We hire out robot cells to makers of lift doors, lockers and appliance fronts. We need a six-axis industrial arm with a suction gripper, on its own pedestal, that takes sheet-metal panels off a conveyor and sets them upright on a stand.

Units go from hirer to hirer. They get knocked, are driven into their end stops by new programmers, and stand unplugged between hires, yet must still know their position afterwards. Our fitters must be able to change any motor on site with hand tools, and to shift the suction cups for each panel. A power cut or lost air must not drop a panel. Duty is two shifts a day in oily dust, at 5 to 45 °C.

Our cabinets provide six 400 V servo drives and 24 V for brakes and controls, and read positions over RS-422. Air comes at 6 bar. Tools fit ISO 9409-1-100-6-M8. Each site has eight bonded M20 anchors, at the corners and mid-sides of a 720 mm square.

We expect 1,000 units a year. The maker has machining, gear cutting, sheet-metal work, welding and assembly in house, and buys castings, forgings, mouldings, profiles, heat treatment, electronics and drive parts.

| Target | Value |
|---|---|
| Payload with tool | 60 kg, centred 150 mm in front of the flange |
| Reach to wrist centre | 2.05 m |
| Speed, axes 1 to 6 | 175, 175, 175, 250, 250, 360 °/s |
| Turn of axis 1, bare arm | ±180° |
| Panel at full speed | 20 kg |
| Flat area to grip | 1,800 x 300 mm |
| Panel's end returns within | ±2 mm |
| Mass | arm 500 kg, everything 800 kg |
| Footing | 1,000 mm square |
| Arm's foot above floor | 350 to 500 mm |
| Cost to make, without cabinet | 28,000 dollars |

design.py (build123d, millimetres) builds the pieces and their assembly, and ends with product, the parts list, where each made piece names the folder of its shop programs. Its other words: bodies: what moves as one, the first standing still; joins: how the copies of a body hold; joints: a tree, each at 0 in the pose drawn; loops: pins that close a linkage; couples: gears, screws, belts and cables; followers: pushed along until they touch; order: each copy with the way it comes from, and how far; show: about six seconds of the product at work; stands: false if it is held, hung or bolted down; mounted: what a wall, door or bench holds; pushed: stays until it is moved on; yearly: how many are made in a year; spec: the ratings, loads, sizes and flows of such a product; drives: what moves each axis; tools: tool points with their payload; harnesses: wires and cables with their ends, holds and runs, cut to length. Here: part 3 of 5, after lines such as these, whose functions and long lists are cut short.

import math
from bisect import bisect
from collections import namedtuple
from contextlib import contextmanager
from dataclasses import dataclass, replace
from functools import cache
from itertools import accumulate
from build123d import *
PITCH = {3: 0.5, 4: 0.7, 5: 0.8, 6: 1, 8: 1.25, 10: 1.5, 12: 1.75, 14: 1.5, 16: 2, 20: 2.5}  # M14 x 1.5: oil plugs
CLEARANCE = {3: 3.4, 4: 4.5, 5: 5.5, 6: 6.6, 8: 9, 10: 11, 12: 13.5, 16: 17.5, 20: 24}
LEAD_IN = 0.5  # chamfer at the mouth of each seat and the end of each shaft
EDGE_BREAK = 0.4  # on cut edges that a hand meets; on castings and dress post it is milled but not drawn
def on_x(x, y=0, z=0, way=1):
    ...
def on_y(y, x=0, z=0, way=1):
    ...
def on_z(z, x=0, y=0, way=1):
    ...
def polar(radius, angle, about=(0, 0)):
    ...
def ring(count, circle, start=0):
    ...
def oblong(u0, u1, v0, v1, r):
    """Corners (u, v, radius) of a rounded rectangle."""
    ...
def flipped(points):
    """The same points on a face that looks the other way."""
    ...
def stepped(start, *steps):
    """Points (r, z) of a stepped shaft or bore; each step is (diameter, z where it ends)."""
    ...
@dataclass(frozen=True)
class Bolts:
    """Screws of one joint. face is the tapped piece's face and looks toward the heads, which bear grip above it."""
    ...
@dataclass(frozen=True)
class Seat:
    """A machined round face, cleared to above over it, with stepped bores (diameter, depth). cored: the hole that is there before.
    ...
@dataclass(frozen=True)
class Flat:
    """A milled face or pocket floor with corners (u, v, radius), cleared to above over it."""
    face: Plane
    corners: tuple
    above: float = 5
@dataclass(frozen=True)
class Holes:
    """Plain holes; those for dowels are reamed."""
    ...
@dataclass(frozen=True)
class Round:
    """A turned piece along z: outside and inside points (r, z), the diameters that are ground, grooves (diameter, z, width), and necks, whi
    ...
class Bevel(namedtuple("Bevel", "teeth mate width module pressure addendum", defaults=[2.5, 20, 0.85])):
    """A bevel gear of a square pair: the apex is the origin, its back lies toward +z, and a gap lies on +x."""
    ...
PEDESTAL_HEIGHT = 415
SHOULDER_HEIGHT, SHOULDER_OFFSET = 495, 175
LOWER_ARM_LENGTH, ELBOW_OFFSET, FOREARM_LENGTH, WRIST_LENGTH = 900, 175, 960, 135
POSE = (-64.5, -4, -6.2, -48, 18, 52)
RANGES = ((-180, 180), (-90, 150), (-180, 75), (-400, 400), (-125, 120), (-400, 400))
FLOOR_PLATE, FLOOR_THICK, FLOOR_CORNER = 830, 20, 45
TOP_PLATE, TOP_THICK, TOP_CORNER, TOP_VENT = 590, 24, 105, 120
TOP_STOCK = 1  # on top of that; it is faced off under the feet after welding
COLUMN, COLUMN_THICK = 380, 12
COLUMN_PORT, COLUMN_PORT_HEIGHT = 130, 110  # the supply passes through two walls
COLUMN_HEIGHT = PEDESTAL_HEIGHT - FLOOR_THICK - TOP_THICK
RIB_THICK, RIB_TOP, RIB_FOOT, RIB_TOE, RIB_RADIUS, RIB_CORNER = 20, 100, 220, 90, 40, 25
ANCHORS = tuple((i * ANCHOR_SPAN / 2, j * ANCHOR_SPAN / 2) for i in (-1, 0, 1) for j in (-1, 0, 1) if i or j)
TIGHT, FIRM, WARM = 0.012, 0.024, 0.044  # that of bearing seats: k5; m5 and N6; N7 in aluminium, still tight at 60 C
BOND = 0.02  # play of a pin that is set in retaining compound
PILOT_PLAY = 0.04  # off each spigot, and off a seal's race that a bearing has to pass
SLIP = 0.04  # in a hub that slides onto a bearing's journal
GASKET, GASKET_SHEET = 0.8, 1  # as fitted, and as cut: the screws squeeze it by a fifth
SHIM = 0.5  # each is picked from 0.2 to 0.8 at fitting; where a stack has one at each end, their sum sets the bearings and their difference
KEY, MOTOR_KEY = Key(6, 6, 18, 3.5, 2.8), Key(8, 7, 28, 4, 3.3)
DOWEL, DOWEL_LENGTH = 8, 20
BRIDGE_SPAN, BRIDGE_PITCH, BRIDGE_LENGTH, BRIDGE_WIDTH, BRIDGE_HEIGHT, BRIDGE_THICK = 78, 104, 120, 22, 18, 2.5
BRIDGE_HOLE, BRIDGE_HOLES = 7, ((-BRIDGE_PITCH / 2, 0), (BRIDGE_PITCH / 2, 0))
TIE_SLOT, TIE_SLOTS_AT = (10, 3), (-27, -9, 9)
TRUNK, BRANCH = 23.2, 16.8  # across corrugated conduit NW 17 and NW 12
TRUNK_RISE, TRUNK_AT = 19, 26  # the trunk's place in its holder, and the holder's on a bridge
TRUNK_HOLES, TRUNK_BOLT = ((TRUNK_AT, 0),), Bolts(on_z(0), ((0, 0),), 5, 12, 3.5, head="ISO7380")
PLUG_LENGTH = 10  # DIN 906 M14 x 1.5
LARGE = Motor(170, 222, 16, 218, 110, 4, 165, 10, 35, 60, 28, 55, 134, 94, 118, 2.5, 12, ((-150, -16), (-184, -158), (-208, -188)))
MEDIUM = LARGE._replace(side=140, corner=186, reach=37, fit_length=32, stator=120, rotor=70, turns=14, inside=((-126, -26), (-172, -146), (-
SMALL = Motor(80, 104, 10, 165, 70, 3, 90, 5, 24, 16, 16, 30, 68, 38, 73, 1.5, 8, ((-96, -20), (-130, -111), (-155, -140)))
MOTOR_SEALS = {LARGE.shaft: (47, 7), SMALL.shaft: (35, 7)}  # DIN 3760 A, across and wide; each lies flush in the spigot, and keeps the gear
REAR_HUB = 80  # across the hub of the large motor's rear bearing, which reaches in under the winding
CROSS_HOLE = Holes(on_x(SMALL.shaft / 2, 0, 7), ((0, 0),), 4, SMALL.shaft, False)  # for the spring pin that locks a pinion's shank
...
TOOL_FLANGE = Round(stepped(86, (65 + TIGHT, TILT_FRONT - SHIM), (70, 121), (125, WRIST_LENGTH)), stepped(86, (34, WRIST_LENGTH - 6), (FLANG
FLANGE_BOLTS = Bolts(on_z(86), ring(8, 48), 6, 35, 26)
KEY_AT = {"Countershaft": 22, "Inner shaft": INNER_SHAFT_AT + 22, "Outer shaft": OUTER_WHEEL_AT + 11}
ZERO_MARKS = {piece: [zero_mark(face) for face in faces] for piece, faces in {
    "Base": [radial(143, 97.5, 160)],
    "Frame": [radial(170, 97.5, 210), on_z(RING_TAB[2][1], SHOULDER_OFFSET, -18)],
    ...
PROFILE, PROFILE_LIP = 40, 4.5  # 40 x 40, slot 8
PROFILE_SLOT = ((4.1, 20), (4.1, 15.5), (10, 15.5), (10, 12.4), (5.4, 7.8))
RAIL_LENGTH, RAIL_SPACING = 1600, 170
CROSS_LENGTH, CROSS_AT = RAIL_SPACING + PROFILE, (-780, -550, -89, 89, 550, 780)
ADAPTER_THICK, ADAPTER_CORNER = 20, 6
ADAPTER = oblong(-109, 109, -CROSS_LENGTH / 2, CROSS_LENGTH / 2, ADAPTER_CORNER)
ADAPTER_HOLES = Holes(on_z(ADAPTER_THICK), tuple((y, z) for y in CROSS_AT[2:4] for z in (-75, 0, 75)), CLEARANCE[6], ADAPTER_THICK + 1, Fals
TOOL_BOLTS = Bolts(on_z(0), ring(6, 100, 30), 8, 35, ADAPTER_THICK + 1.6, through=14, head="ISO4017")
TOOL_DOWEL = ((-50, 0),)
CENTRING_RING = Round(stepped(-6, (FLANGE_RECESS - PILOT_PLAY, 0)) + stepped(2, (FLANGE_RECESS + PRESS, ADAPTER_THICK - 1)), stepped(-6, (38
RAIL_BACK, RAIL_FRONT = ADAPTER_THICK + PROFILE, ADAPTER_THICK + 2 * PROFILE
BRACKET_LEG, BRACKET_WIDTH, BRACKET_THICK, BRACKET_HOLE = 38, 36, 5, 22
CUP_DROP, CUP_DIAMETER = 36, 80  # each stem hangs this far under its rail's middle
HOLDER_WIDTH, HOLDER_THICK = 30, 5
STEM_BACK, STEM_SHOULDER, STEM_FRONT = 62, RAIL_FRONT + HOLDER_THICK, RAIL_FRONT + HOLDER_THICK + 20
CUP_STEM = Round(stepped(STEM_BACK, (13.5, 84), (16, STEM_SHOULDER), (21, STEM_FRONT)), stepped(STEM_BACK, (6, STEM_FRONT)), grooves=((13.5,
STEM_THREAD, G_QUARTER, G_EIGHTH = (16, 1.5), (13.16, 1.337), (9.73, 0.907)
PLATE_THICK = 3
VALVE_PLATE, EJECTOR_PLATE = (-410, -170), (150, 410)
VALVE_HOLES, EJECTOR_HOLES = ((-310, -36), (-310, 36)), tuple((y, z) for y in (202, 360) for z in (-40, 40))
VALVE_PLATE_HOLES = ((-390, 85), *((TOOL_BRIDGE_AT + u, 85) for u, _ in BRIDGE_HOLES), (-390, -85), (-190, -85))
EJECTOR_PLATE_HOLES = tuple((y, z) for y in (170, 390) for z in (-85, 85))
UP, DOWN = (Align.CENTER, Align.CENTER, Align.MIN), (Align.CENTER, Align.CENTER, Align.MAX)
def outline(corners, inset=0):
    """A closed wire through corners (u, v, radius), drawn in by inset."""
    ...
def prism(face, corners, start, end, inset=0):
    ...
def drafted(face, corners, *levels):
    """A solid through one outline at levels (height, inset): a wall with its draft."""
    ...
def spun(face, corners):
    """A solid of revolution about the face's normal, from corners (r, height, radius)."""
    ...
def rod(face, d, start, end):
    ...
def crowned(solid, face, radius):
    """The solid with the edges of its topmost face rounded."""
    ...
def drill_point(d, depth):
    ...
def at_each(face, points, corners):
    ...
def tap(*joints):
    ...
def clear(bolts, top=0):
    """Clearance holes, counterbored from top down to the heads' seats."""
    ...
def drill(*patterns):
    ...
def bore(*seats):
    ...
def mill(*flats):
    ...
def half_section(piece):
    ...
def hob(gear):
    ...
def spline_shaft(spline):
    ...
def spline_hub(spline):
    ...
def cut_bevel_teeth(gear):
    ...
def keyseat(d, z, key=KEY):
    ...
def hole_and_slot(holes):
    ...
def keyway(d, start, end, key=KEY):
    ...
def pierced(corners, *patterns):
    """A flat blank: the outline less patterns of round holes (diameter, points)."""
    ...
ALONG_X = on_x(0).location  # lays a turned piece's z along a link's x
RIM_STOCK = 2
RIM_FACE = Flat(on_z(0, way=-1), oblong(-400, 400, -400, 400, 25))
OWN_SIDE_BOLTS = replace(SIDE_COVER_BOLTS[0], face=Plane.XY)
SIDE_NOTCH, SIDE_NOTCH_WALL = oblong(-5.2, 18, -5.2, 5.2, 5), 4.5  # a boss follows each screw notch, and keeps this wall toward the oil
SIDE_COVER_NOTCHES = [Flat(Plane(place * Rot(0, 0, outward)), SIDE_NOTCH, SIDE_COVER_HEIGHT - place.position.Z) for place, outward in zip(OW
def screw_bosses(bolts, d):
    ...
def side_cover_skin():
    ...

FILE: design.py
def side_cover_core():
    with BuildPart() as room:
        add(drafted(Plane.XY, SIDE_COVER, (-RIM_STOCK - 1, COVER_WALL), (8, COVER_WALL + 0.4), (SIDE_COVER_HEIGHT - 4.5, COVER_WALL + 8)))
        add([drafted(notch.face, SIDE_NOTCH, (-12, 0.2 - SIDE_NOTCH_WALL), (24, -0.4 - SIDE_NOTCH_WALL)) for notch in SIDE_COVER_NOTCHES], mode=Mode.SUBTRACT)
        add(screw_bosses(SIDE_DOWELS[2], 15), mode=Mode.SUBTRACT)
        add(spun(COVER_PIN_SEAT.face, ((0, RIM_STOCK, 0), (15, RIM_STOCK, 0), (21, -10, 0), (0, -10, 0))), mode=Mode.SUBTRACT)
    return room.part


def make_side_cover():
    with BuildPart() as cover:
        add(side_cover_skin())
        add(side_cover_core(), mode=Mode.SUBTRACT)
        mill(RIM_FACE, *SIDE_COVER_NOTCHES)
        bore(COVER_PIN_SEAT)
        clear(OWN_SIDE_BOLTS)
        hole_and_slot(SIDE_DOWELS[2])
    return cover.part


# ---------------------------------------------------------------- pedestal
def octagon(side, corner):
    a, b = side / 2, side / 2 - corner
    return [(u, v, 0) for u, v in ((a, -b), (a, b), (b, a), (-b, a), (-a, b), (-a, -b), (-b, -a), (b, -a))]


def floor_plate_blank():
    return pierced(octagon(FLOOR_PLATE, FLOOR_CORNER), (CLEARANCE[20], ANCHORS))


def make_floor_plate():
    with BuildPart() as plate:
        extrude(floor_plate_blank(), FLOOR_THICK)
        chamfer(plate.faces().sort_by(Axis.Z)[-1].outer_wire().edges(), EDGE_BREAK)
    return plate.part


TOP_PLATE_BOLTS = replace(FOOT_BOLTS, face=on_z(TOP_THICK))


def top_plate_blank():
    return pierced(octagon(TOP_PLATE, TOP_CORNER), (TOP_VENT, [(0, 0)]))


def make_top_plate():
    with BuildPart() as plate:
        extrude(top_plate_blank(), TOP_THICK + TOP_STOCK)
        chamfer([edge for face in plate.faces().filter_by(Plane.XY) for edge in face.outer_wire().edges()], EDGE_BREAK)
        bore(*FOOT_PADS)
        tap(TOP_PLATE_BOLTS)
        drill(TOP_GUIDE_HOLES)
    return plate.part


def make_column_wall():
    with BuildPart() as wall:
        Box(COLUMN - COLUMN_THICK, COLUMN_HEIGHT, COLUMN_THICK, align=Align.MIN)
    return wall.part


def make_port_wall():
    with BuildPart() as wall:
        add(make_column_wall())
        with Locations(((COLUMN - COLUMN_THICK) / 2, COLUMN_PORT_HEIGHT)):
            Hole(COLUMN_PORT / 2)
    return wall.part


def make_rib():
    corners = ((0, 0, 0), (RIB_FOOT, 0, 0), (RIB_FOOT, RIB_TOE - RIB_CORNER, 0), (RIB_FOOT - RIB_CORNER, RIB_TOE, 0), (RIB_TOP, RIB_TOE, RIB_RADIUS), (RIB_TOP, COLUMN_HEIGHT, 0), (0, COLUMN_HEIGHT, 0))
    with BuildPart() as rib:
        extrude(pierced(corners), RIB_THICK)
    return rib.part


# ---------------------------------------------------------------- sheet pieces, gaskets and the board
def around(centre, points):
    return tuple((centre[0] + u, centre[1] + v) for u, v in points)


# The connector plate's outside is z = 0.
POWER_SOCKET_BOLTS = Bolts(on_z(0, way=-1), flipped(around(POWER_SOCKET_AT, POWER_SOCKET_HOLES)), 4, 8, 4, through=PANEL_THICK)
SIGNAL_SOCKET_BOLTS = Bolts(on_z(0, way=-1), flipped(around(SIGNAL_SOCKET_AT, SIGNAL_SOCKET_HOLES)), 3, 6, 3, through=PANEL_THICK)
BATTERY_BOLTS = Bolts(on_z(0, way=-1), flipped(around(BATTERY_AT, BATTERY_HOLES)), 3, 6, 3, through=PANEL_THICK)
STANDOFF_THREADS = Bolts(on_z(PANEL_THICK), around(BOARD_AT, BOARD_HOLES), 3, 6, BOARD_STANDOFF + BOARD_THICK, through=PANEL_THICK)
EARTH_STUD = Bolts(on_z(0, way=-1), flipped([EARTH_AT]), 5, 14, 0, through=PANEL_THICK)
PANEL_THREADS = EARTH_STUD, POWER_SOCKET_BOLTS, SIGNAL_SOCKET_BOLTS, BATTERY_BOLTS, STANDOFF_THREADS


def make_connector_plate():
    with BuildPart() as plate:
        extrude(pierced(PANEL, (CLEARANCE[6], flipped(PANEL_BOLTS.points)), (SIGNAL_CUTOUT, [SIGNAL_SOCKET_AT]), (BATTERY_CUTOUT, [BATTERY_AT])), PANEL_THICK)
        with BuildSketch():
            with Locations(POWER_SOCKET_AT):
                RectangleRounded(*POWER_CUTOUT, 2)
        extrude(amount=PANEL_THICK, mode=Mode.SUBTRACT)
        tap(*PANEL_THREADS)
    return plate.part


def nearly_round(d):
    return oblong(-d / 2, d / 2, -d / 2, d / 2, d / 2 - 1)


GASKETS = {  # outline, window, hole, holes' places
    "panel": (oblong(-140, 140, 10, 156, 14), oblong(-116, 116, 28, 138, 14), 7, flipped(PANEL_BOLTS.points)),
    "motor": (MOTOR_COVER, oblong(-61, 61, -61, 61, 58), 5.5, MOTOR_COVER_BOLTS.points),
    "rear": (flipped(REAR_COVER), flipped(((-81, -84, 8), (176, -67, 8), (179, 290, 50), (-102, 290, 36), (-102, 196, 6), (-81, 166, 20))), 5.5, REAR_COVER_BOLTS.points),
    "hatch": (oblong(-93, 87, -93, 86, 40), oblong(-74, 74, -74, 74, 26), 4.5, HATCH_BOLTS.points),
    "base": (nearly_round(BASE_COVER), nearly_round(BASE_OPENING), 5.5, BASE_COVER_BOLTS.points)}


def make_gasket(which):
    edge, window, d, points = GASKETS[which]
    with BuildPart() as gasket:
        extrude(pierced(edge, (d, points)), GASKET_SHEET)
        extrude(pierced(window), GASKET_SHEET, mode=Mode.SUBTRACT)
    return gasket.part


def make_base_cover():
    with BuildPart() as cover:
        Cylinder(BASE_COVER / 2, BASE_COVER_THICK, align=UP)
        with Locations(*BASE_COVER_BOLTS.points):
            Hole(CLEARANCE[BASE_COVER_BOLTS.size] / 2)
    return cover.part


def make_hatch_lid():
    with BuildPart() as lid:
        extrude(pierced(HATCH_LID, (CLEARANCE[HATCH_BOLTS.size], HATCH_BOLTS.points)), HATCH_THICK)
    return lid.part


def make_measurement_board():
    with BuildPart() as board:
        extrude(pierced(oblong(-BOARD_SIZE[0] / 2, BOARD_SIZE[0] / 2, -BOARD_SIZE[1] / 2, BOARD_SIZE[1] / 2, 0), (3.2, BOARD_HOLES)), BOARD_THICK)
    return board.part


def tie_slots():
    with BuildSketch() as slots:
        with Locations(*[(x, 0) for x in TIE_SLOTS_AT]):
            SlotOverall(*TIE_SLOT, rotation=90)
    return slots.sketch


def make_cable_bridge():
    t, end, wall, top = BRIDGE_THICK, BRIDGE_LENGTH / 2, BRIDGE_SPAN / 2, BRIDGE_HEIGHT
    half = [(wall - t, top - t, t), (wall - t, 0, 2 * t), (end, 0, 0), (end, t, 0), (wall, t, t), (wall, top, 2 * t)]
    with BuildPart() as bridge:
        extrude(Plane.XZ * pierced(half + [(-u, v, r) for u, v, r in half[::-1]]), BRIDGE_WIDTH / 2, both=True)
        with Locations(*BRIDGE_HOLES):
            Hole(BRIDGE_HOLE / 2)
        with Locations(*TRUNK_HOLES):
            Hole(CLEARANCE[TRUNK_BOLT.size] / 2)
        extrude(tie_slots(), top, mode=Mode.SUBTRACT)
    return bridge.part


def station_slots(stations):
    with BuildSketch() as slots:
        with Locations(*[place * Pos(k * pitch, 0) for place, pitch in stations.values() for k in (-1, 0, 1)]):
            SlotOverall(*TIE_SLOT, rotation=90)
    return slots.sketch


def make_harness_plate():
    with BuildPart() as plate:
        extrude(pierced(LOOM_PLATE, (CLEARANCE[LOOM_BOLTS.size], LOOM_HOLES)) - station_slots(PLATE_STATIONS), LOOM_THICK)
        revolve(on_y(LOOM_BEND, way=-1) * pierced(oblong(LOOM_FROM, LOOM_TO, 0, LOOM_THICK, 0)), Axis((0, LOOM_BEND, LOOM_RADIUS + LOOM_THICK), (-1, 0, 0)), 90)
        extrude(TONGUE_FACE * (pierced(LOOM_TONGUE) - station_slots(TONGUE_STATIONS)), LOOM_THICK)
    return plate.part


def make_dress_post():
    low, high = POST_HEAD[0][1], POST_HEAD[-1][1]
    with BuildPart() as post:
        extrude(pierced(POST_FOOT), POST_THICK)
        revolve(on_x(POST_BEND) * pierced(oblong(low, high, 0, POST_THICK, 0)), Axis((POST_BEND, 0, -POST_RADIUS), (0, 1, 0)), 90)
        extrude(Plane((POST_BEND + POST_RADIUS, 0, -POST_RADIUS), x_dir=(0, 0, -1), z_dir=(1, 0, 0)) * pierced(POST_HEAD), POST_THICK)
        clear(replace(POST_BOLTS, face=Plane.XY))
        tap(CLAMP_BOLTS)
    return post.part


STOP_PIN_HOLE = Holes(on_z(STOP_PIN_THICK), ((0, 0),), STOP_PIVOT_HOLE.d + 0.2, STOP_PIN_THICK + 1, False)


def make_stop_pin():
    with BuildPart() as pin:
        with BuildSketch():
            with Locations((0, -STOP_PIN_LENGTH / 2)):
                SlotCenterToCenter(STOP_PIN_LENGTH, STOP_PIN_WIDTH, rotation=90)
        extrude(amount=STOP_PIN_THICK)
        drill(STOP_PIN_HOLE)
    return pin.part


def make_ring(outside, inside, thick):
    """A washer or shim."""
    with BuildPart() as washer:
        Cylinder(outside / 2, thick, align=UP)
        Hole(inside / 2)
    return washer.part


def make_cup_holder():
    with BuildPart() as holder:
        extrude(pierced(oblong(-HOLDER_WIDTH / 2, HOLDER_WIDTH / 2, -15, CUP_DROP + 13, 5), (16.5, [(0, 0)]), (CLEARANCE[6], [(0, CUP_DROP)])), HOLDER_THICK)
    return holder.part


def make_tool_plate(span, rail_holes, unit_holes):
    with BuildPart() as plate:
        extrude(pierced(oblong(*span, -CROSS_LENGTH / 2, CROSS_LENGTH / 2, 4), (CLEARANCE[6], rail_holes), (CLEARANCE[4], unit_holes)), PLATE_THICK)
    return plate.part


def make_valve_plate():
    return make_tool_plate(VALVE_PLATE, VALVE_PLATE_HOLES, VALVE_HOLES)


def make_ejector_plate():
    return make_tool_plate(EJECTOR_PLATE, EJECTOR_PLATE_HOLES, EJECTOR_HOLES)


# ---------------------------------------------------------------- gripper frame
PROFILE_CORE, PROFILE_VOID = 6.8, oblong(12.4, 17.8, 12.4, 17.8, 1.5)


def profile_section():
    quarter = [(v, -u, 0.4) for u, v in PROFILE_SLOT] + [(v, u, 0.4) for u, v in PROFILE_SLOT[::-1]] + [(PROFILE / 2, PROFILE / 2, 2.5)]
    corners = [(*tuple(Vector(u, v).rotate(Axis.Z, a))[:2], r) for a in (0, 90, 180, 270) for u, v, r in quarter]
    with BuildSketch() as sketch:
        add(Face(outline(corners)))
        Circle(PROFILE_CORE / 2, mode=Mode.SUBTRACT)
        with PolarLocations(0, 4):
            add(Face(outline(PROFILE_VOID)), mode=Mode.SUBTRACT)
    return sketch.sketch


def make_profile(length):
    with BuildPart() as profile:
        extrude(profile_section(), length / 2, both=True)
    return profile.part


ADAPTER_SEAT = Seat(on_z(ADAPTER_THICK), 0, ((FLANGE_RECESS, ADAPTER_THICK + 0.5),), above=0.5)
ADAPTER_PATTERNS = ADAPTER_HOLES, replace(ADAPTER_HOLES, points=TOOL_BOLTS.points, d=CLEARANCE[8]), Holes(ADAPTER_HOLES.face, TOOL_DOWEL, DOWEL, ADAPTER_THICK + 1.5)


def make_adapter_plate():
    with BuildPart() as plate:
        extrude(pierced(ADAPTER), ADAPTER_THICK)
        bore(ADAPTER_SEAT)
        drill(*ADAPTER_PATTERNS)
    return plate.part


STEM_PORTS = ((on_z(STEM_FRONT), G_QUARTER, 12), (on_z(STEM_BACK, way=-1), G_EIGHTH, 8))  # face, thread, depth


def make_cup_stem():
    with BuildPart() as stem:
        revolve(half_section(CUP_STEM))
        for face, (d, pitch), depth in STEM_PORTS:
            core = round(d - pitch, 1)
            at_each(face, [(0, 0)], ((0, 1, 0), (d / 2, 1, 0), (d / 2, -depth, 0), (core / 2, -depth, 0), *drill_point(core, depth + 2 * pitch)))
    return stem.part


# ---------------------------------------------------------------- turned pieces and gears
def make_turned(piece):
    with BuildPart() as part:
        revolve(half_section(piece))
    return part.part


def make_bolted(piece, bolts, top=0):
    """A turned piece with a ring of clearance holes."""
    with BuildPart() as part:
        revolve(half_section(piece))
        clear(bolts, top)
    return part.part


OWN_CAP_BOLTS = replace(CAP_BOLTS, face=Plane.XY)
OWN_TUBE_BOLTS = replace(CABLE_TUBE_BOLTS, face=on_z(0, way=-1))
OWN_INPUT_BOLTS = replace(INPUT_BOLTS, face=on_z(INPUT_FLANGE_AT))
OWN_CARTRIDGE_BOLTS = replace(CARTRIDGE_BOLTS[0], face=on_z(CHEEK_OUT - CARTRIDGE_FLANGE))
OWN_TILT_BOLTS = [replace(bolts, face=on_z(TILT_SIDE)) for bolts in TILT_BOLTS]
OWN_TUBE_WHEEL_BOLTS = replace(TUBE_WHEEL_BOLTS, face=on_z(TUBE_WHEEL_BOLTS.grip, way=-1))


def make_cross_cartridge():
    with BuildPart() as cartridge:
        revolve(half_section(CROSS_CARTRIDGE))
        extrude(pierced(CARTRIDGE_OUTLINE), CHEEK_OUT, mode=Mode.INTERSECT)
        clear(OWN_CARTRIDGE_BOLTS, CARTRIDGE_FLANGE + 1)
    return cartridge.part


def make_shank_pinion(blank, teeth):
    with BuildPart() as pinion:
        revolve(half_section(blank))
        drill(CROSS_HOLE)
        hob(teeth)
    return pinion.part


def make_keyed_wheel(blank, teeth, key=KEY):
    with BuildPart() as wheel:
        revolve(half_section(blank))
        keyway(round(blank.ground[0]), blank.inside[0][1], blank.inside[-1][1], key)
        hob(teeth)
    return wheel.part


def make_bolted_wheel(blank, teeth, bolts, top=0):
    with BuildPart() as wheel:
        revolve(half_section(blank))
        clear(bolts, top)
        hob(teeth)
    return wheel.part


def make_idler():
    with BuildPart() as idler:
        revolve(half_section(IDLER))
        hob(IDLER_TEETH)
    return idler.part


def make_idler_pin():
    with BuildPart() as pin:
        revolve(half_section(IDLER_PIN))
        add(Pos(IDLER_THROW, 0) * make_turned(IDLER_JOURNAL))
        mill(IDLER_SLOT)
    return pin.part


def make_countershaft():
    with BuildPart() as shaft:
        revolve(half_section(COUNTERSHAFT))
        keyseat(20, KEY_AT["Countershaft"])
        hob(COUNTER_TEETH)
    return shaft.part


def make_cross_shaft():
    with BuildPart() as shaft:
        revolve(half_section(CROSS_SHAFT))
        tap(CROSS_END_BOLT)
        spline_shaft(CROSS_SPLINE)
        hob(CROSS_TEETH)
    return shaft.part


JAW = (DOG_WIDTH - COUPLING_PLAY) / 2
JAW_GAP = oblong(-DOG_LENGTH - 3, 6, JAW, 24, 3.5)

JAW_POCKETS = [Flat(Plane((way * JAW, 0, OUTER_SHAFT_END), x_dir=(0, 0, 1), z_dir=(way, 0, 0)), corners, 16) for way in (1, -1) for corners in (JAW_GAP, flipped(JAW_GAP))]
JAW_SLOTS = [Flat(on_z(DOG_END - DOG_LENGTH + 0.5).rotated((0, 0, a)), oblong(-25, 25, -DOG_WIDTH / 2, DOG_WIDTH / 2, 3.5), DOG_LENGTH) for a in (0, 90)]


def make_outer_shaft():
    with BuildPart() as shaft:
        revolve(half_section(OUTER_SHAFT))
        keyseat(35, KEY_AT["Outer shaft"])
        mill(*JAW_POCKETS)
    return shaft.part


def hexagon(across_flats):
    return [(u, v, 0) for u, v in ring(6, across_flats / math.cos(math.radians(30)))]


def hexagon_end(across_flats, start, end):
    with BuildSketch(on_z(start)) as flats:
        Circle(across_flats)
        RegularPolygon(across_flats / 2, 6, major_radius=False, mode=Mode.SUBTRACT)
    extrude(flats.sketch, end - start, mode=Mode.SUBTRACT)


def hexagon_socket(across_flats, start, end):
    add(prism(Plane.XY, hexagon(across_flats), start, end), mode=Mode.SUBTRACT)


def make_inner_shaft():
    with BuildPart() as shaft:
        revolve(half_section(INNER_SHAFT))
        keyseat(20, KEY_AT["Inner shaft"])
        hexagon_socket(HEXAGON + COUPLING_PLAY, INNER_SHAFT_END - DOG_LENGTH - 1, INNER_SHAFT_END)
    return shaft.part


def make_input_pinion():
    with BuildPart() as pinion:
        revolve(half_section(INPUT_PINION))
        mill(*JAW_SLOTS)
        add([drafted(slot.face.offset(DOG_END - slot.face.origin.Z), slot.corners, (-LEAD_IN, 0), (LEAD_IN, -2 * LEAD_IN)) for slot in JAW_SLOTS], mode=Mode.SUBTRACT)
        cut_bevel_teeth(BEVEL_PINION)
    return pinion.part


def make_mitre_pinion():
    with BuildPart() as pinion:
        revolve(half_section(MITRE_PINION))
        hexagon_end(HEXAGON, HEXAGON_END - DOG_LENGTH, HEXAGON_END)
        cut_bevel_teeth(MITRE)
    return pinion.part


def make_splined_bevel(blank, teeth):
    with BuildPart() as wheel:
        revolve(half_section(blank))
        spline_hub(CROSS_SPLINE)
        cut_bevel_teeth(teeth)
    return wheel.part


def make_cross_bevel():
    small, large, floor = MITRE_RELIEF
    with BuildPart() as wheel:
        add(make_splined_bevel(CROSS_BEVEL, BEVEL_WHEEL))
        add(make_ring(large, small, floor), mode=Mode.SUBTRACT)
    return wheel.part


def make_turn_pinion():
    with BuildPart() as pinion:
        revolve(half_section(TURN_PINION))
        tap(TURN_END_BOLT)
        spline_shaft(TURN_SPLINE)
        cut_bevel_teeth(LAST_PINION)
    return pinion.part


def make_turn_wheel():
    with BuildPart() as wheel:
        revolve(half_section(TURN_WHEEL))
        spline_hub(TURN_SPLINE)
        hob(TURN_TEETH)
    return wheel.part


def make_flange_bevel():
    with BuildPart() as wheel:
        revolve(half_section(FLANGE_BEVEL))
        tap(FLANGE_BOLTS)
        cut_bevel_teeth(LAST_WHEEL)
    return wheel.part


OWN_TOOL_BOLTS = replace(TOOL_BOLTS, face=on_z(WRIST_LENGTH))
FLANGE_DOWEL = Holes(OWN_TOOL_BOLTS.face, TOOL_DOWEL, DOWEL, 10)


def make_tool_flange():
    with BuildPart() as flange:
        revolve(half_section(TOOL_FLANGE))
        clear(FLANGE_BOLTS, 44)
        tap(OWN_TOOL_BOLTS)
        drill(FLANGE_DOWEL, *ZERO_MARKS["Tool flange"])
    return flange.part


# ---------------------------------------------------------------- pieces that differ from their kin only in their sizes
def make_cable_tube():
    return make_bolted(CABLE_TUBE, OWN_TUBE_BOLTS)


def make_shaft_guide():
    return make_turned(SHAFT_GUIDE)


def make_guide_sleeve():
    return make_turned(GUIDE_SLEEVE)


def make_centring_ring():
    return make_turned(CENTRING_RING)


def make_elbow_cap():
    return make_bolted(ELBOW_CAP, OWN_CAP_BOLTS)


def make_input_cartridge():
    return make_bolted(INPUT_CARTRIDGE, OWN_INPUT_BOLTS)


def make_trunnion():
    return make_bolted(TRUNNION, OWN_TILT_BOLTS[1], 34)


def make_retainer():
    return make_bolted(RETAINER, RETAINER_BOLTS, 14)


def make_motor_1_pinion():
    return make_keyed_wheel(MOTOR_1_PINION, MOTOR_1_TEETH, MOTOR_KEY)


def make_motor_pinion():
    return make_shank_pinion(MOTOR_PINION, MOTOR_TEETH)


def make_long_motor_pinion():
    return make_shank_pinion(LONG_MOTOR_PINION, LONG_MOTOR_TEETH)


def make_first_wheel():
    return make_keyed_wheel(FIRST_WHEEL, FIRST_TEETH)


def make_outer_wheel():
    return make_keyed_wheel(OUTER_WHEEL, OUTER_TEETH)


def make_tube_wheel():
    return make_bolted_wheel(TUBE_WHEEL, TUBE_TEETH, OWN_TUBE_WHEEL_BOLTS)


def make_tilt_wheel():
    return make_bolted_wheel(TILT_WHEEL, WRIST_TEETH, OWN_TILT_BOLTS[0], WRIST_TEETH.end - TILT_SIDE + 1)


def make_cross_mitre():
    return make_splined_bevel(CROSS_MITRE, MITRE_WHEEL)


def make_rail():
    return make_profile(RAIL_LENGTH)


def make_cross_member():
    return make_profile(CROSS_LENGTH)


def make_end_washer():
    return make_ring(*END_WASHER)


def make_pinion_washer():
    return make_ring(*PINION_WASHER)


def make_thrust_washer():
    return make_ring(*THRUST_WASHER)


def make_bevel_shim():
    return make_ring(*BEVEL_SHIM, SHIM)


def make_turn_shim():
    return make_ring(*TURN_SHIM, SHIM)


def make_input_shim():
    return make_ring(*INPUT_SHIM, SHIM)


def make_mitre_shim():
    return make_ring(*MITRE_SHIM, SHIM)


def make_tube_shim():
    return make_ring(*TUBE_SHIM, SHIM)


def make_tilt_shim():
    return make_ring(*TILT_SHIM, SHIM)


def make_flange_shim():
    return make_ring(*FLANGE_SHIM, SHIM)


def make_nose_shim():
    return make_ring(*NOSE_SHIM, SHIM)


def make_cross_spacer():
    return make_turned(CROSS_SPACER)


def make_turn_spacer():
    return make_turned(TURN_SPACER)


def make_rear_gasket():
    return make_gasket("rear")


def make_hatch_gasket():
    return make_gasket("hatch")


def make_base_gasket():
    return make_gasket("base")


def make_panel_gasket():
    return make_gasket("panel")


def make_motor_gasket():
    return make_gasket("motor")


# ---------------------------------------------------------------- bought units
def o_ring_groove(face, inside, cord):
    """A face groove that squeezes the cord by a fifth."""
    r = (inside + cord) / 2
    add(spun(face, oblong(r - 0.66 * cord, r + 0.66 * cord, -0.8 * cord, 1, 0)), mode=Mode.SUBTRACT)


def terminal_face(motor):
    return -round(motor.side / 5.5)


def motor_cover_place(motor=LARGE):
    return Pos(0, 0, -motor.length - GASKET) * Rot(180, 0, 0)


MOTOR_BACK_THREADS = MOTOR_COVER_BOLTS.seen_from(motor_cover_place().inverse())
SHAFT_THREADS = {motor: shaft_bolt(motor, 16, 0) for motor in (LARGE, MEDIUM)}


def make_motor_case(motor):
    stator, brake, resolver = motor.inside
    notch = motor.circle / 2 * math.sqrt(0.5) - 1.1 * motor.screw
    with BuildPart() as case:
        Box(motor.side, motor.side, motor.length, align=DOWN)
        Cylinder(motor.corner / 2, motor.length, align=DOWN, mode=Mode.INTERSECT)
        with PolarLocations(0, 4):
            add(prism(Plane.XY, oblong(notch, motor.side, notch, motor.side, 1.1 * motor.screw), -motor.length, -motor.flange), mode=Mode.SUBTRACT)
        Cylinder((motor.pilot - PILOT_PLAY) / 2, motor.spigot, align=UP)
        add(prism(on_z(-motor.length), oblong(terminal_face(motor) - 16, terminal_face(motor), -21, 21, 2), -TERMINAL_HEIGHT, 0))
        add([rod(Plane.XY, motor.stator, stator[0] + motor.turns, stator[1]), rod(Plane.XY, motor.stator - 7, *stator)], mode=Mode.SUBTRACT)
        if motor is LARGE:
            add(rod(on_z(stator[0]), REAR_HUB, 0, motor.turns - 2))
        add([rod(Plane.XY, motor.stator - 8, resolver[0], brake[1]), rod(Plane.XY, motor.shaft + 0.06, resolver[0], 10)], mode=Mode.SUBTRACT)
        bore(Seat(on_z(motor.spigot), 0, (MOTOR_SEALS[motor.shaft],)))
        o_ring_groove(Plane.XY, motor.o_ring, motor.cord)
        clear(motor_bolts(motor, on_z(0, way=-1)))
        if motor is LARGE:
            tap(MOTOR_BACK_THREADS, LIFTING_THREAD)
    return case.part


def make_motor_stator(motor):
    (z0, z1), turns = motor.inside[0], motor.turns
    return make_turned(Round(stepped(z0, (motor.stator - 8, z0 + turns), (motor.stator, z1 - turns), (motor.stator - 8, z1)), stepped(z0, (motor.rotor + 1.5, z1))))


def make_motor_brake(motor):
    z0, z1 = motor.inside[1]
    return make_turned(Round(stepped(z0, (motor.stator - 14, z0 + 4), (motor.stator - 24, z0 + 8), (motor.stator - 8, z1)), stepped(z0, (motor.shaft + 0.4, z1))))


def make_motor_resolver(motor):
    z0, z1 = motor.inside[2]
    return make_turned(Round(stepped(z0, (motor.stator - 8, z0 + 3), (motor.shaft + 20, z1)), stepped(z0, (motor.shaft + 0.6, z1))))


def make_motor_seal(motor):
    return make_shaft_seal(motor.shaft, *MOTOR_SEALS[motor.shaft])


def make_motor_rotor(motor):
    (z0, z1), _, (tail, _) = motor.inside
    turns, shoulder = motor.turns, motor.reach - motor.fit_length
    end = ((motor.shaft, motor.reach),) if motor is SMALL else ((motor.shaft, shoulder), (motor.fit, motor.reach))
    with BuildPart() as rotor:
        revolve(half_section(Round(stepped(tail + 0.1, (motor.shaft, z0 + turns), (motor.rotor, z1 - turns), (motor.shaft + 6, z1 - 0.1), *end))))
        if motor is SMALL:
            bore(Seat(on_z(motor.reach), 0, ((motor.fit, motor.fit_length),)))
            drill(CROSS_HOLE)
        else:
            keyseat(motor.fit, motor_key_at(motor), MOTOR_KEY)
            tap(SHAFT_THREADS[motor])
    return rotor.part


# Where each reducer lies in the link that its carrier is bolted to, and in the one that holds its case.
REDUCER_1_AT = Pos(0, 0, BASE_SEAT)
REDUCER_2_AT = on_y(RING_FACE + 6, SHOULDER_OFFSET, SHOULDER_HEIGHT, -1).location, on_y(RING_FACE + 6, way=-1).location
REDUCER_3_AT = on_y(ELBOW_FACE - 3, 0, LOWER_ARM_LENGTH).location, on_y(ELBOW_FACE - 3).location
MOTOR_3_BOLTS = motor_bolts(MEDIUM, on_y(ELBOW_FACE - 3 + REDUCER_3.length))
CARRIER_THREADS = {REDUCER_1: CARRIER_1_BOLTS.seen_from(REDUCER_1_AT), REDUCER_2: CARRIER_2_BOLTS.seen_from(REDUCER_2_AT[0]), REDUCER_3: CARRIER_3_BOLTS.seen_from(REDUCER_3_AT[0])}
CASE_HOLES = {REDUCER_1: CASE_1_BOLTS.seen_from(REDUCER_1_AT), REDUCER_2: CASE_2_BOLTS.seen_from(REDUCER_2_AT[1]), REDUCER_3: CASE_3_BOLTS.seen_from(REDUCER_3_AT[1])}
MOTOR_3_THREADS = MOTOR_3_BOLTS.seen_from(REDUCER_3_AT[1])


def carrier_length(reducer):
    return reducer.length - 15 * (reducer is REDUCER_3)


def main_bearing(reducer, d, end, play=0):
    return (d, reducer.flange_from + 8 - play), (d + 12, reducer.flange_from + 18 + play), (d, end)


def make_reducer_carrier(reducer):
    end = carrier_length(reducer)
    inside = {REDUCER_1: ((80.2, 30), (reducer.bore + 8, 40), (reducer.bore, end)), REDUCER_2: ((reducer.bore, end),), REDUCER_3: ((0, 6), (reducer.bore, 22), (GEAR_HUB + 2, end))}[reducer]
    with BuildPart() as carrier:
        revolve(half_section(Round(stepped(0, *main_bearing(reducer, reducer.carrier - PILOT_PLAY, end)), stepped(0, *inside))))
        o_ring_groove(on_z(0, way=-1), reducer.o_ring, REDUCER_CORD)
        tap(CARRIER_THREADS[reducer])
        if reducer is REDUCER_1:
            add(rod(on_z(0, *polar(DRAIN_RADIUS, DRAIN_ANGLE)), DRAIN_BORE, 0, end), mode=Mode.SUBTRACT)
    return carrier.part


def make_reducer_case(reducer):
    end = reducer.length + 7 * (reducer is REDUCER_2)
    lid = {REDUCER_1: (), REDUCER_2: ((0, end),), REDUCER_3: ((GEAR_HUB + 2, end - 5), (LARGE.pilot, end))}[reducer]
    with BuildPart() as case:
        revolve(half_section(Round(stepped(reducer.flange_from, (reducer.flange, reducer.flange_to), (reducer.body - PILOT_PLAY, end)),
                                   stepped(reducer.flange_from, *main_bearing(reducer, reducer.carrier + 2 * SLIP, carrier_length(reducer) + bool(lid), 0.03), *lid),
                                   grooves=() if lid else (CASE_1_GROOVE,))))
        clear(CASE_HOLES[reducer], reducer.flange_to - reducer.flange_from + 1)
        if reducer is REDUCER_3:
            tap(MOTOR_3_THREADS)
    return case.part


def make_centre_gear():
    with BuildPart() as gear:
        revolve(half_section(Round(stepped(30.1, (REDUCER_1.bore + 7.9, 39.9), (REDUCER_1.bore - 0.1, CENTRE_GEAR.start), (212, CENTRE_GEAR.end)), stepped(30.1, (84, CENTRE_GEAR.end)))))
        hob(CENTRE_GEAR)
    return gear.part


def make_input_gear(motor, bolt, end):
    """Its bore bottoms on the stub; its teeth lie inside the reducer and aren't drawn"""
    start = motor.reach - motor.fit_length + 1
    with BuildPart() as gear:
        revolve(half_section(Round(stepped(start, (GEAR_HUB, motor.reach + 8), (35.8, end)), stepped(start, (motor.fit + TIGHT, motor.reach), (0, end)))))
        keyway(motor.fit, start, motor.reach, MOTOR_KEY)
        clear(bolt, end)
    return gear.part


BEARINGS = {"6004": (20, 42, 12), "NUP2205": (25, 52, 18), "6902": (15, 28, 7), "6907": (35, 55, 10), "71913": (65, 90, 13), "71914": (70, 100, 16), "71916": (80, 110, 16), "32004": (20, 42, 15), "32005": (25, 47, 15)}
SEALS = {"Tube seal": (80, 100, 10), "Forearm seal": (90, 110, 12), "Wrist seal": (70, 85, 7),  # DIN 3760 A
         "Outer shaft seal": (40, 55, 7), "Inner shaft seal": (20, 28, 6), "Input seal": (35, 55, 8), "Mitre seal": (15, 28, 7)}


def bearing_ring(code, outer):
    """One ring; the outer one carries the balls or rollers, but in a taper bearing the inner one does. A taper bearing's outer ring has its back on z = 0."""
    d, od, width = BEARINGS[code]
    r, h = d / 2, (od - d) / 2
    if code.startswith("3"):
        if outer:
            return Round(stepped(0, (od, 0.8 * width)), ((r + 0.62 * h, 0), (r + 0.84 * h, 0.8 * width)))
        return Round(((r + 0.62 * h, 0.5), (r + 0.835 * h, 0.8 * width), (r + 0.45 * h, 0.88 * width), (r + 0.45 * h, width)), stepped(0.5, (d, width)))
    small, large = (d + 0.64 * h + 0.08, od) if outer else (d, d + 0.64 * h)
    return Round(stepped(0, (large, width)), stepped(0, (small, width)))


def make_revolved(points):
    with BuildPart() as part:
        with BuildSketch(Plane.XZ):
            Polygon(*points, align=None)
        revolve()
    return part.part


def make_shaft_seal(d, od, width):
    r, h = d / 2, (od - d) / 2
    shares = (0.93, 0), (1, 0.1), (1, 0.9), (0.93, 1), (0.74, 1), (0.72, 0.28), (0.36, 0.28), (0.3, 0.45), (0.44, 0.66), (0.36, 0.95), (0.25, 0.95), (0, 0.72), (0.22, 0.28), (0.24, 0)
    return make_revolved([(r + a * h, b * width) for a, b in shares])


def make_o_ring(inside, cord):
    with BuildPart() as seal:
        Torus((inside + cord) / 2, cord / 2)
    return seal.part


HEADS = {"ISO4762": {3: (5.5, 3, 2.5), 4: (7, 4, 3), 5: (8.5, 5, 4), 6: (10, 6, 5), 8: (13, 8, 6), 10: (16, 10, 8), 12: (18, 12, 10)},  # across, high, key
         "ISO7380": {4: (7.6, 2.2, 2.5), 5: (9.5, 2.75, 3), 6: (10.5, 3.3, 4), 8: (14, 4.4, 5)}, "ISO4017": {8: (13, 5.3, 0), 16: (24, 10, 0)}}


def make_screw(head, size, length):
    across, high, key = HEADS[head][size]
    with BuildPart() as screw:
        Cylinder(size / 2, length, align=DOWN)
        chamfer(screw.edges().sort_by(Axis.Z)[0], 0.4 * PITCH[size])
        if key:
            crown = ((across / 2, 0.15 * high, 0), (0.42 * across, 0.7 * high, high), (0.62 * key, high, 0)) if head == "ISO7380" else ((across / 2, 0.9 * high, 0), (0.45 * across, high, 0))
            add(spun(Plane.XY, ((0, 0, 0), (across / 2, 0, 0), *crown, (0, high, 0))))
            add(prism(Plane.XY, hexagon(key), 0.4 * high, high), mode=Mode.SUBTRACT)
        else:
            add(prism(Plane.XY, hexagon(across), 0, high))
    return screw.part


def make_nut(size, across_flats, high):
    with BuildPart() as nut:
        extrude(pierced(hexagon(across_flats), (size, [(0, 0)])), high)
    return nut.part


def make_flange_nut(size, across_flats, high, flange):
    with BuildPart() as nut:
        add(make_nut(size, across_flats, high))
        add(make_ring(flange, size, 1))  # its teeth are left off
    return nut.part


def make_pin(d, start, end):
    return make_turned(Round(stepped(start, (d, end))))


def make_spring_pin(d, length, taper):
    wall = d / 5
    with BuildPart() as pin:
        Cylinder(d / 2, length, align=DOWN)
        chamfer(pin.edges().filter_by(GeomType.CIRCLE), taper, wall / 2)
        Hole(d / 2 - wall)
        Box(0.12 * d, d, length, align=(Align.CENTER, Align.MAX, Align.MAX), mode=Mode.SUBTRACT)
    return pin.part


def make_pivot_pin():
    return make_turned(Round(stepped(0, (STOP_PIVOT_HOLE.d - BOND, 60)), stepped(0, (0, 48), (6, 60))))


def make_key(size):
    with BuildPart() as key:
        with BuildSketch():
            SlotOverall(size.length, size.width)
        extrude(amount=size.height)
    return key.part


def make_wave_washer():
    outside, inside, thick = WAVE_WASHER
    rise = (WAVE_HEIGHT - thick) / 2
    rims = [Edge.make_spline([(*polar(d / 2, a), rise + polar(rise, 3 * a)[0]) for a in range(0, 360, 10)], periodic=True) for d in (inside, outside)]
    with BuildPart() as washer:
        extrude(Face.make_surface_from_curves(*rims), thick, dir=(0, 0, 1))
    return washer.part


def make_circlip(groove, outside, thick):
    with BuildPart() as clip:
        add(make_ring(outside, groove, thick))
        Box(outside, groove / 8, 2 * thick, align=(Align.MIN, Align.CENTER, Align.CENTER), mode=Mode.SUBTRACT)
    return clip.part


def make_oil_plug():
    with BuildPart() as plug:
        add(make_pin(14, -PLUG_LENGTH, 0))
        add(prism(Plane.XY, hexagon(7), -5, 0), mode=Mode.SUBTRACT)
    return plug.part


def make_damper(size):
    u, v = size.length / 2, size.width / 2
    with BuildPart() as damper:
        add(crowned(drafted(Plane.XY, oblong(-u, u, -v, v, 5), (0, 0), (size.height, 1.5)), Plane.XY, 2))
        clear(damper_bolt(size, Plane.XY), size.height + 1)
    return damper.part


GROMMET_SQUEEZE, RIBBED_SQUEEZE = 1.2, 0.4  # each is drawn free, so much larger than its opening; less where ribs hold it
MOTOR_GROMMET = (44 + RIBBED_SQUEEZE, TERMINAL_HEIGHT + RIBBED_SQUEEZE, 12), ((-TERMINAL_PITCH / 2, 14.2), (TERMINAL_PITCH / 2, 5.2))  # block; holes (place, diameter)
ENTRY_GROMMET = (ENTRY_HIGH - ENTRY_LOW + GROMMET_SQUEEZE, 24 + GROMMET_SQUEEZE, 14), ((-9.5, BRANCH), (9.5, BRANCH))
TUBE_GROMMET_AT, TUBE_GROMMET_PITCH, TUBE_GROMMET_GRIP = FRAME_DRUM[-1][1], 20, 14  # it grips both bundles, which turn with the frame
BUNDLES = {1: 13.4, -1: 14.7}  # across that of axes 1 and 2, on the +y side, and that of axes 3 to 6


def make_grommet(block, holes):
    with BuildPart() as grommet:
        Box(*block)
        for u, d in holes:
            with Locations((u, 0)):
                Hole(d / 2)
    return grommet.part


def make_motor_grommet():
    with BuildPart() as grommet:
        add(prism(on_y(0), [(v, u, r) for u, v, r in MOTOR_COVER_NOTCHES[1].corners], -TERMINAL_HEIGHT / 2, TERMINAL_HEIGHT / 2))
        Box(*MOTOR_GROMMET[0], mode=Mode.SUBTRACT)
        add(make_grommet(*MOTOR_GROMMET))
    return grommet.part


def make_tube_grommet():
    with BuildPart() as grommet:
        revolve(half_section(Round(stepped(-8, (TUBE_SEAL_SEAT.bores[1][0] + GROMMET_SQUEEZE, 0), (96, 5), (48, TUBE_GROMMET_GRIP)), stepped(-8, (72, 0), (0, TUBE_GROMMET_GRIP)))))
        for side, d in BUNDLES.items():
            with Locations((0, side * TUBE_GROMMET_PITCH / 2)):
                Hole(d / 2)
    return grommet.part


def make_standoff():
    with BuildPart() as standoff:
        extrude(pierced(hexagon(5.5)), BOARD_STANDOFF)
        Cylinder(1.5, PANEL_THICK, align=DOWN)
        add(rod(Plane.XY, 3, BOARD_STANDOFF - 7, BOARD_STANDOFF), mode=Mode.SUBTRACT)
    return standoff.part


def make_power_socket():
    with BuildPart() as socket:
        extrude(pierced(oblong(-22, 22, -51, 51, 4), (CLEARANCE[4], POWER_SOCKET_HOLES)), -4)
        add([prism(Plane.XY, POWER_SHROUD, -28, 0), prism(Plane.XY, oblong(-17, 17, -36, 36, 2), 0, 12)])
    return socket.part


def make_power_plug():
    with BuildPart() as hood:
        add(crowned(drafted(on_z(-28, way=-1), oblong(-24, 24, -42, 42, 7), (-8, 0), (56, 2)), on_z(0, way=-1), 4))
        add(prism(Plane.XY, POWER_SHROUD, -28, 0, inset=0.02), mode=Mode.SUBTRACT)
        add(prism(Plane.XY, hexagon(32), -100, -84))
    return hood.part


def make_signal_socket():
    with BuildPart() as socket:
        extrude(pierced(oblong(-17, 17, -17, 17, 3), (CLEARANCE[3], SIGNAL_SOCKET_HOLES)), -3)
        add([rod(Plane.XY, 23, -20, 0), rod(Plane.XY, SIGNAL_CUTOUT - 0.4, 0, 12)])
    return socket.part


def make_battery_holder():
    with BuildPart() as holder:
        extrude(pierced(oblong(-19, 19, -31, 31, 10), (CLEARANCE[3], BATTERY_HOLES)), -3)
        add([rod(Plane.XY, BATTERY_CUTOUT, -BATTERY_NECK, 0), rod(Plane.XY, BATTERY_CUTOUT - 0.6, 0, 58)])
        add(rod(on_z(-BATTERY_NECK), CELL[0] + 0.4, 0, CELL[1]), mode=Mode.SUBTRACT)
    return holder.part

def make_battery_cap():
    return make_turned(Round(stepped(-BATTERY_NECK - 3, (38, -3)), stepped(-BATTERY_NECK - 3, (0, -BATTERY_NECK), (BATTERY_CUTOUT, -3))))


def make_corner_bracket():
    """The corner lies along y; one leg lies on z = 0, the other on x = 0."""
    leg, t = BRACKET_LEG, BRACKET_THICK
    with BuildPart() as bracket:
        extrude(Plane.XZ * pierced([(u, v, 0) for u, v in ((0, 0), (leg, 0), (leg, t), (t, leg), (0, leg))]), BRACKET_WIDTH / 2, both=True)
        with Locations((t, 0, t)):
            Box(leg, BRACKET_WIDTH - 6, leg, align=(Align.MIN, Align.CENTER, Align.MIN), mode=Mode.SUBTRACT)
        for face in (on_z(0, BRACKET_HOLE), Plane((0, 0, BRACKET_HOLE), x_dir=(0, 0, 1), z_dir=(1, 0, 0))):
            with BuildSketch(face):
                SlotOverall(13, CLEARANCE[6])
            extrude(amount=t, mode=Mode.SUBTRACT)
    return bracket.part


def make_slot_nut():
    with BuildPart() as nut:
        with BuildSketch(Plane.YZ):
            Polygon((-9.5, 0), (-9.5, -2.5), (-7, -5), (7, -5), (9.5, -2.5), (9.5, 0), (3.9, 0), (3.9, 2.2), (-3.9, 2.2), (-3.9, 0), align=None)
        extrude(amount=3.9, both=True)
        Hole(3)
    return nut.part


def make_tie_mount():
    with BuildPart() as mount:
        extrude(pierced(oblong(-8, 24, -8, 8, 2), (CLEARANCE[6], [(0, 0)])), 9)
        add([rod(Plane.XY, 12, 5, 9), prism(on_x(0), oblong(-3, 3, 5, 7, 0), 0, 24)], mode=Mode.SUBTRACT)
    return mount.part


def make_trunk_holder():
    """It stands on z = 0, and the conduit runs along y."""
    half = TRUNK / 2 + 3
    with BuildPart() as holder:
        add(prism(on_y(0, way=-1), ((-half, 0, 0), (half, 0, 0), (half, TRUNK_RISE + half, half - 1), (-half, TRUNK_RISE + half, half - 1)), -10, 10))
        add(rod(on_y(0, 0, TRUNK_RISE), TRUNK, -10, 10), mode=Mode.SUBTRACT)
        clear(TRUNK_BOLT, TRUNK_RISE + half)
    return holder.part


def make_conduit_clamp():
    """It stands on z = 0, and the conduit runs along y."""
    with BuildPart() as clamp:
        extrude(pierced(oblong(-51, 51, -15, 15, 12), (CLEARANCE[6], CLAMP_BOLTS.points)), CLAMP_BOLTS.grip)
        add(prism(on_y(0, way=-1), ((-35, 0, 0), (35, 0, 0), (35, CLAMP_RISE + 35, 33), (-35, CLAMP_RISE + 35, 33)), -15, 15))
        add(rod(on_y(0, 0, CLAMP_RISE), SLEEVE, -15, 15), mode=Mode.SUBTRACT)
    return clamp.part


CUP_HEIGHT = 28


def make_cup_fitting():
    with BuildPart() as fitting:
        extrude(pierced(hexagon(17)), -6)
        add([rod(Plane.XY, G_QUARTER[0], 0, 9.5), rod(Plane.XY, 12, -17, -6), rod(Plane.XY, 26, -19.5, -17)])
        Hole(4)
    return fitting.part


def make_suction_cup():
    lip = CUP_DIAMETER / 2
    return make_revolved([(6, -6), (6, -17), (16, -17), (28, -21), (lip - 1, -CUP_HEIGHT), (lip, -CUP_HEIGHT + 1.2), (30, -17.5), (17, -11), (14, -6)])


FITTING_RISE, FITTING_REACH = 14, 21


def make_push_in_fitting(ways):
    with BuildPart() as fitting:
        extrude(pierced(hexagon(13)), 6)
        add([rod(Plane.XY, G_EIGHTH[0], -6, 0), rod(Plane.XY, 11, 6, FITTING_RISE)])
        add(rod(on_x(0, 0, FITTING_RISE), 13, -FITTING_REACH if ways == 2 else -7, FITTING_REACH))
        add([rod(Plane.XY, 4.2, -6, FITTING_RISE), rod(on_x(0, 0, FITTING_RISE), 4.6, -FITTING_REACH if ways == 2 else -3, FITTING_REACH)], mode=Mode.SUBTRACT)
    return fitting.part


UNIT_FACE = on_z(RAIL_BACK - PLATE_THICK)
VALVE_BOLTS, EJECTOR_BOLTS = (Bolts(UNIT_FACE, points, 4, 10, PLATE_THICK, head="ISO7380") for points in (VALVE_HOLES, EJECTOR_HOLES))
VALVE_PORTS = {"in": ((-288, 14, 40), (1, 0, 0)), "suck": ((-308, -57, 38), (0, -1, 0)), "blow": ((-322, -57, 38), (0, -1, 0))}  # mouth, way out
EJECTOR_PORTS = {"air": ((446, 8, 36), (0, -1, 0)), "release": ((320, -60, 23), (0, -1, 0)), "upper right": ((382, 40, 23), (1, 0, 0)),
                 "upper left": ((204, -60, 23), (0, -1, 0)), "lower left": ((222, -60, 23), (0, -1, 0)), "lower right": ((244, -60, 23), (0, -1, 0))}  # upper left and lower right are on one half of the twin, the other two on its second half


def make_pneumatic_unit(corners, deep, bolts, ports, *more):
    with BuildPart() as unit:
        add([prism(UNIT_FACE, corners, -deep, 0), *more])
        add([rod(Plane(at, z_dir=way), 13, -24, 0) for at, way in ports.values()])
        tap(bolts)
    return unit.part


def make_valve():
    return make_pneumatic_unit(oblong(-345, -300, -45, 45, 3), 32, VALVE_BOLTS, VALVE_PORTS, *(prism(UNIT_FACE, oblong(-385, -345, v - 11, v + 11, 3), -30, -4) for v in (-13, 13)))


def make_ejector():
    return make_pneumatic_unit(oblong(192, 370, -48, 48, 4), 42, EJECTOR_BOLTS, EJECTOR_PORTS, rod(on_x(370, 25, 36), 14, 0, 84))


# ---------------------------------------------------------------- the links as they stand
BASE = Pos(0, 0, PEDESTAL_HEIGHT)
FRAME = BASE * Rot(0, 0, POSE[0])
ARM = FRAME * Pos(SHOULDER_OFFSET, 0, SHOULDER_HEIGHT) * Rot(0, POSE[1], 0)
ELBOW = ARM * Pos(0, 0, LOWER_ARM_LENGTH) * Rot(0, POSE[2], 0)
FOREARM = ELBOW * Pos(0, 0, ELBOW_OFFSET) * Rot(POSE[3], 0, 0)
WRIST = FOREARM * Pos(FOREARM_LENGTH, 0, 0)
TILT = WRIST * Rot(0, POSE[4], 0)
FLANGE = TILT * Rot(POSE[5], 0, 0) * ALONG_X
TOOL = FLANGE * Pos(0, 0, WRIST_LENGTH)  # x along the rails, z out of the flange
TUBE = FOREARM * ALONG_X
PANEL_AT = BASE * on_x(BOX_BACK - GASKET - PANEL_THICK).location
OVER = Rot(180, 0, 0)


def point(place, *at):
    return (place * Pos(*at)).position


def axis(place, *way):
    return point(place, *(way or (0, 0, 1))) - place.position


def lifted(place, z):
    return place * Pos(0, 0, z)


# ---------------------------------------------------------------- gear trains, set in mesh from each output back to its motor
Gear = namedtuple("Gear", "copy joint place teeth")
JOINTS, COUPLES = [], []


def hinge(name, on, moves, place, **more):
    JOINTS.append({"name": name, "type": "hinge", "on": on, "moves": moves, "at": place.position, "axis": axis(place), **more})


def meshed(copy, joint, on, place, teeth, mate):
    """A gear on a hinge and body of its own, turned until its teeth lie in its mate's gaps."""
    def radius(gear):
        return gear.module * gear.teeth / 2

    def pitches(where, gear):
        local = (where.inverse() * Pos(contact)).position
        return math.atan2(local.Y, local.X) * gear.teeth / math.tau
    if isinstance(teeth, Bevel):
        contact = place.position + axis(place) * radius(mate.teeth) + axis(mate.place) * radius(teeth)
    else:
        apart = mate.place.position - place.position
        contact = point(place, 0, 0, teeth.start) + (apart - axis(place) * apart.dot(axis(place))).normalized() * radius(teeth)
    sense = math.copysign(1, axis(place).cross(contact - place.position).dot(axis(mate.place).cross(contact - mate.place.position)))
    place = place * Rot(0, 0, (pitches(place, teeth) - sense * pitches(mate.place, mate.teeth) - 0.5) % 1 * 360 / teeth.teeth)
    hinge(joint, on, joint, lifted(place, (contact - place.position).dot(axis(place))))
    COUPLES.append({"follows": joint, "drive": mate.joint, "ratio": sense * mate.teeth.teeth / teeth.teeth, "between": [copy, mate.copy]})
    return Gear(copy, joint, place, teeth)


LINKS = "base", "frame", "lower arm", "arm housing", "forearm", "tilt body", "flange"
SIDES = [on_y(0, way=way).location for way in (1, -1)]  # the cheek of axis 5, and that of axis 6
for k, place in enumerate((FRAME * REDUCER_1_AT, ARM * SIDES[0], ELBOW * SIDES[0], lifted(TUBE, FRONT_BEARING_AT), TILT * SIDES[0], lifted(FLANGE, TILT_FRONT))):
    hinge(f"axis {k + 1}", LINKS[k], LINKS[k + 1], place, range=[end - POSE[k] for end in RANGES[k]],
          after={f"axis {n + 1}": 0 for n in range(6) if n != k})

CENTRE = Gear("Centre gear-1", "centre gear", FRAME * REDUCER_1_AT, CENTRE_GEAR)
hinge("centre gear", "frame", "centre gear", CENTRE.place)
MOTORS = [FRAME * Plane(MOTOR_1_SEAT.face.origin, x_dir=(0, 1, 0), z_dir=(0, 0, -1)).location,
          FRAME * Plane(MOTOR_2_SEAT.face.origin, x_dir=(-1, 0, 0), z_dir=(0, -1, 0)).location,
          ELBOW * Plane(MOTOR_3_BOLTS.face.origin, x_dir=(0, 0, 1), z_dir=(0, -1, 0)).location,
          *(ELBOW * on_x(MOTOR_FACE, *at).location * Rot(0, 0, turn) for at, turn in zip(WRIST_MOTORS_AT, (0, -90, 0)))]
ROTOR_1 = meshed("Motor 1 pinion-1", "rotor 1", "frame", MOTORS[0], MOTOR_1_TEETH, CENTRE)
hinge("rotor 2", "frame", "rotor 2", MOTORS[1])
hinge("rotor 3", "arm housing", "rotor 3", MOTORS[2])
COUPLES += [{"follows": "centre gear", "drive": "axis 1", "ratio": REDUCER_1.ratio, "between": ["Centre gear-1", "Reducer 1 carrier-1"], "unit": True},
            {"follows": "rotor 2", "drive": "axis 2", "ratio": REDUCER_2.ratio, "between": ["Reducer 2 input-1", "Reducer 2 case-1"], "unit": True},
            {"follows": "rotor 3", "drive": "axis 3", "ratio": REDUCER_3.ratio, "between": ["Reducer 3 input-1", "Reducer 3 carrier-1"], "unit": True}]

COUNTER = meshed("Countershaft-1", "countershaft", "arm housing", ELBOW * on_x(INNER_SHAFT_AT, *COUNTER_AT).location, COUNTER_TEETH, Gear("Tube wheel-1", "axis 4", TUBE, TUBE_TEETH))
ROTOR_4 = meshed("Motor pinion-1", "rotor 4", "arm housing", MOTORS[3], MOTOR_TEETH, COUNTER._replace(copy="First wheel-1", teeth=FIRST_TEETH))

IDLER_AT, CROSS_SHAFT_AT = ([WRIST * Pos(x, 0, 0) * side * Pos(0, throw) for side in SIDES] for x, throw in ((IDLER_X, IDLER_THROW), (CROSS_X, 0)))
INPUT_AT = WRIST * on_x(CROSS_X, way=-1).location
IDLER_5 = meshed("Idler-1", "idler 5", "forearm", IDLER_AT[0], IDLER_TEETH, Gear("Tilt wheel-1", "axis 5", TILT * SIDES[0], WRIST_TEETH))
CROSS_5 = meshed("Cross shaft-1", "cross shaft 5", "forearm", CROSS_SHAFT_AT[0], CROSS_TEETH, IDLER_5)
INPUT_5 = meshed("Input pinion-1", "input 5", "forearm", INPUT_AT, BEVEL_PINION, CROSS_5._replace(copy="Cross bevel-1", teeth=BEVEL_WHEEL))
SHAFT_5 = Gear("Outer wheel-1", "outer shaft", lifted(INPUT_5.place, COUPLING_AT) * OVER, OUTER_TEETH)
hinge("outer shaft", "arm housing", "outer shaft", lifted(SHAFT_5.place, TUBE_WHEEL_AT))
ROTOR_5 = meshed("Long motor pinion-1", "rotor 5", "arm housing", MOTORS[4], LONG_MOTOR_TEETH, SHAFT_5)

TURN = meshed("Turn pinion-1", "turn pinion", "tilt body", TILT * SIDES[1], LAST_PINION, Gear("Flange bevel-1", "axis 6", FLANGE, LAST_WHEEL))
hinge("turn wheel", "forearm", "turn wheel", lifted(TURN.place, TURN_TEETH.start))
IDLER_6 = meshed("Idler-2", "idler 6", "forearm", IDLER_AT[1], IDLER_TEETH, Gear("Turn wheel-1", "turn wheel", TURN.place, TURN_TEETH))
CROSS_6 = meshed("Cross shaft-2", "cross shaft 6", "forearm", CROSS_SHAFT_AT[1], CROSS_TEETH, IDLER_6)
INPUT_6 = meshed("Mitre pinion-1", "input 6", "forearm", INPUT_AT, MITRE, CROSS_6._replace(copy="Cross mitre-1", teeth=MITRE_WHEEL))
SHAFT_6 = Gear("First wheel-2", "inner shaft", lifted(INPUT_6.place, COUPLING_AT) * OVER, FIRST_TEETH)
hinge("inner shaft", "arm housing", "inner shaft", lifted(SHAFT_6.place, GEAR_FLOOR))
ROTOR_6 = meshed("Motor pinion-2", "rotor 6", "arm housing", MOTORS[5], MOTOR_TEETH, SHAFT_6)

LOOPS = [{"between": ["input 5", "outer shaft"], "at": point(INPUT_5.place, 16, 0, DOG_END - DOG_LENGTH / 2), "axis": axis(INPUT_AT)},
         {"between": ["turn pinion", "turn wheel"], "at": point(TURN.place, TURN_SPLINE.module * TURN_SPLINE.teeth / 2, 0, (TURN_SPLINE.start + TURN_SPLINE.end) / 2), "axis": axis(TURN.place)},
         {"between": ["input 6", "inner shaft"], "at": point(INPUT_6.place, HEXAGON / 2, 0, HEXAGON_END - DOG_LENGTH / 2), "axis": axis(INPUT_AT)}]

# ---------------------------------------------------------------- assembly: each call places copies and adds their step to the order
# Cap screws are class 12.9, and all screws of the arm are set in threadlocker.
# Gearboxes 1 and 2, the gear room in the arm housing and the wrist have an oil bath each; the forearm tube is dry.
# Faces that must close metal to metal and hold oil take anaerobic sealant: gear cover, side covers, tilt wheel, trunnion, retainer and tool flange; it isn't drawn
COPIES, BODIES, JOINS, ORDER, SCREWS = {}, {"base": []}, [], [], {}
OPEN_GROUPS = [ORDER]
SCREW_NAMES = {"ISO4762": "Cap screw", "ISO7380": "Button screw", "ISO4017": "Hexagon bolt"}
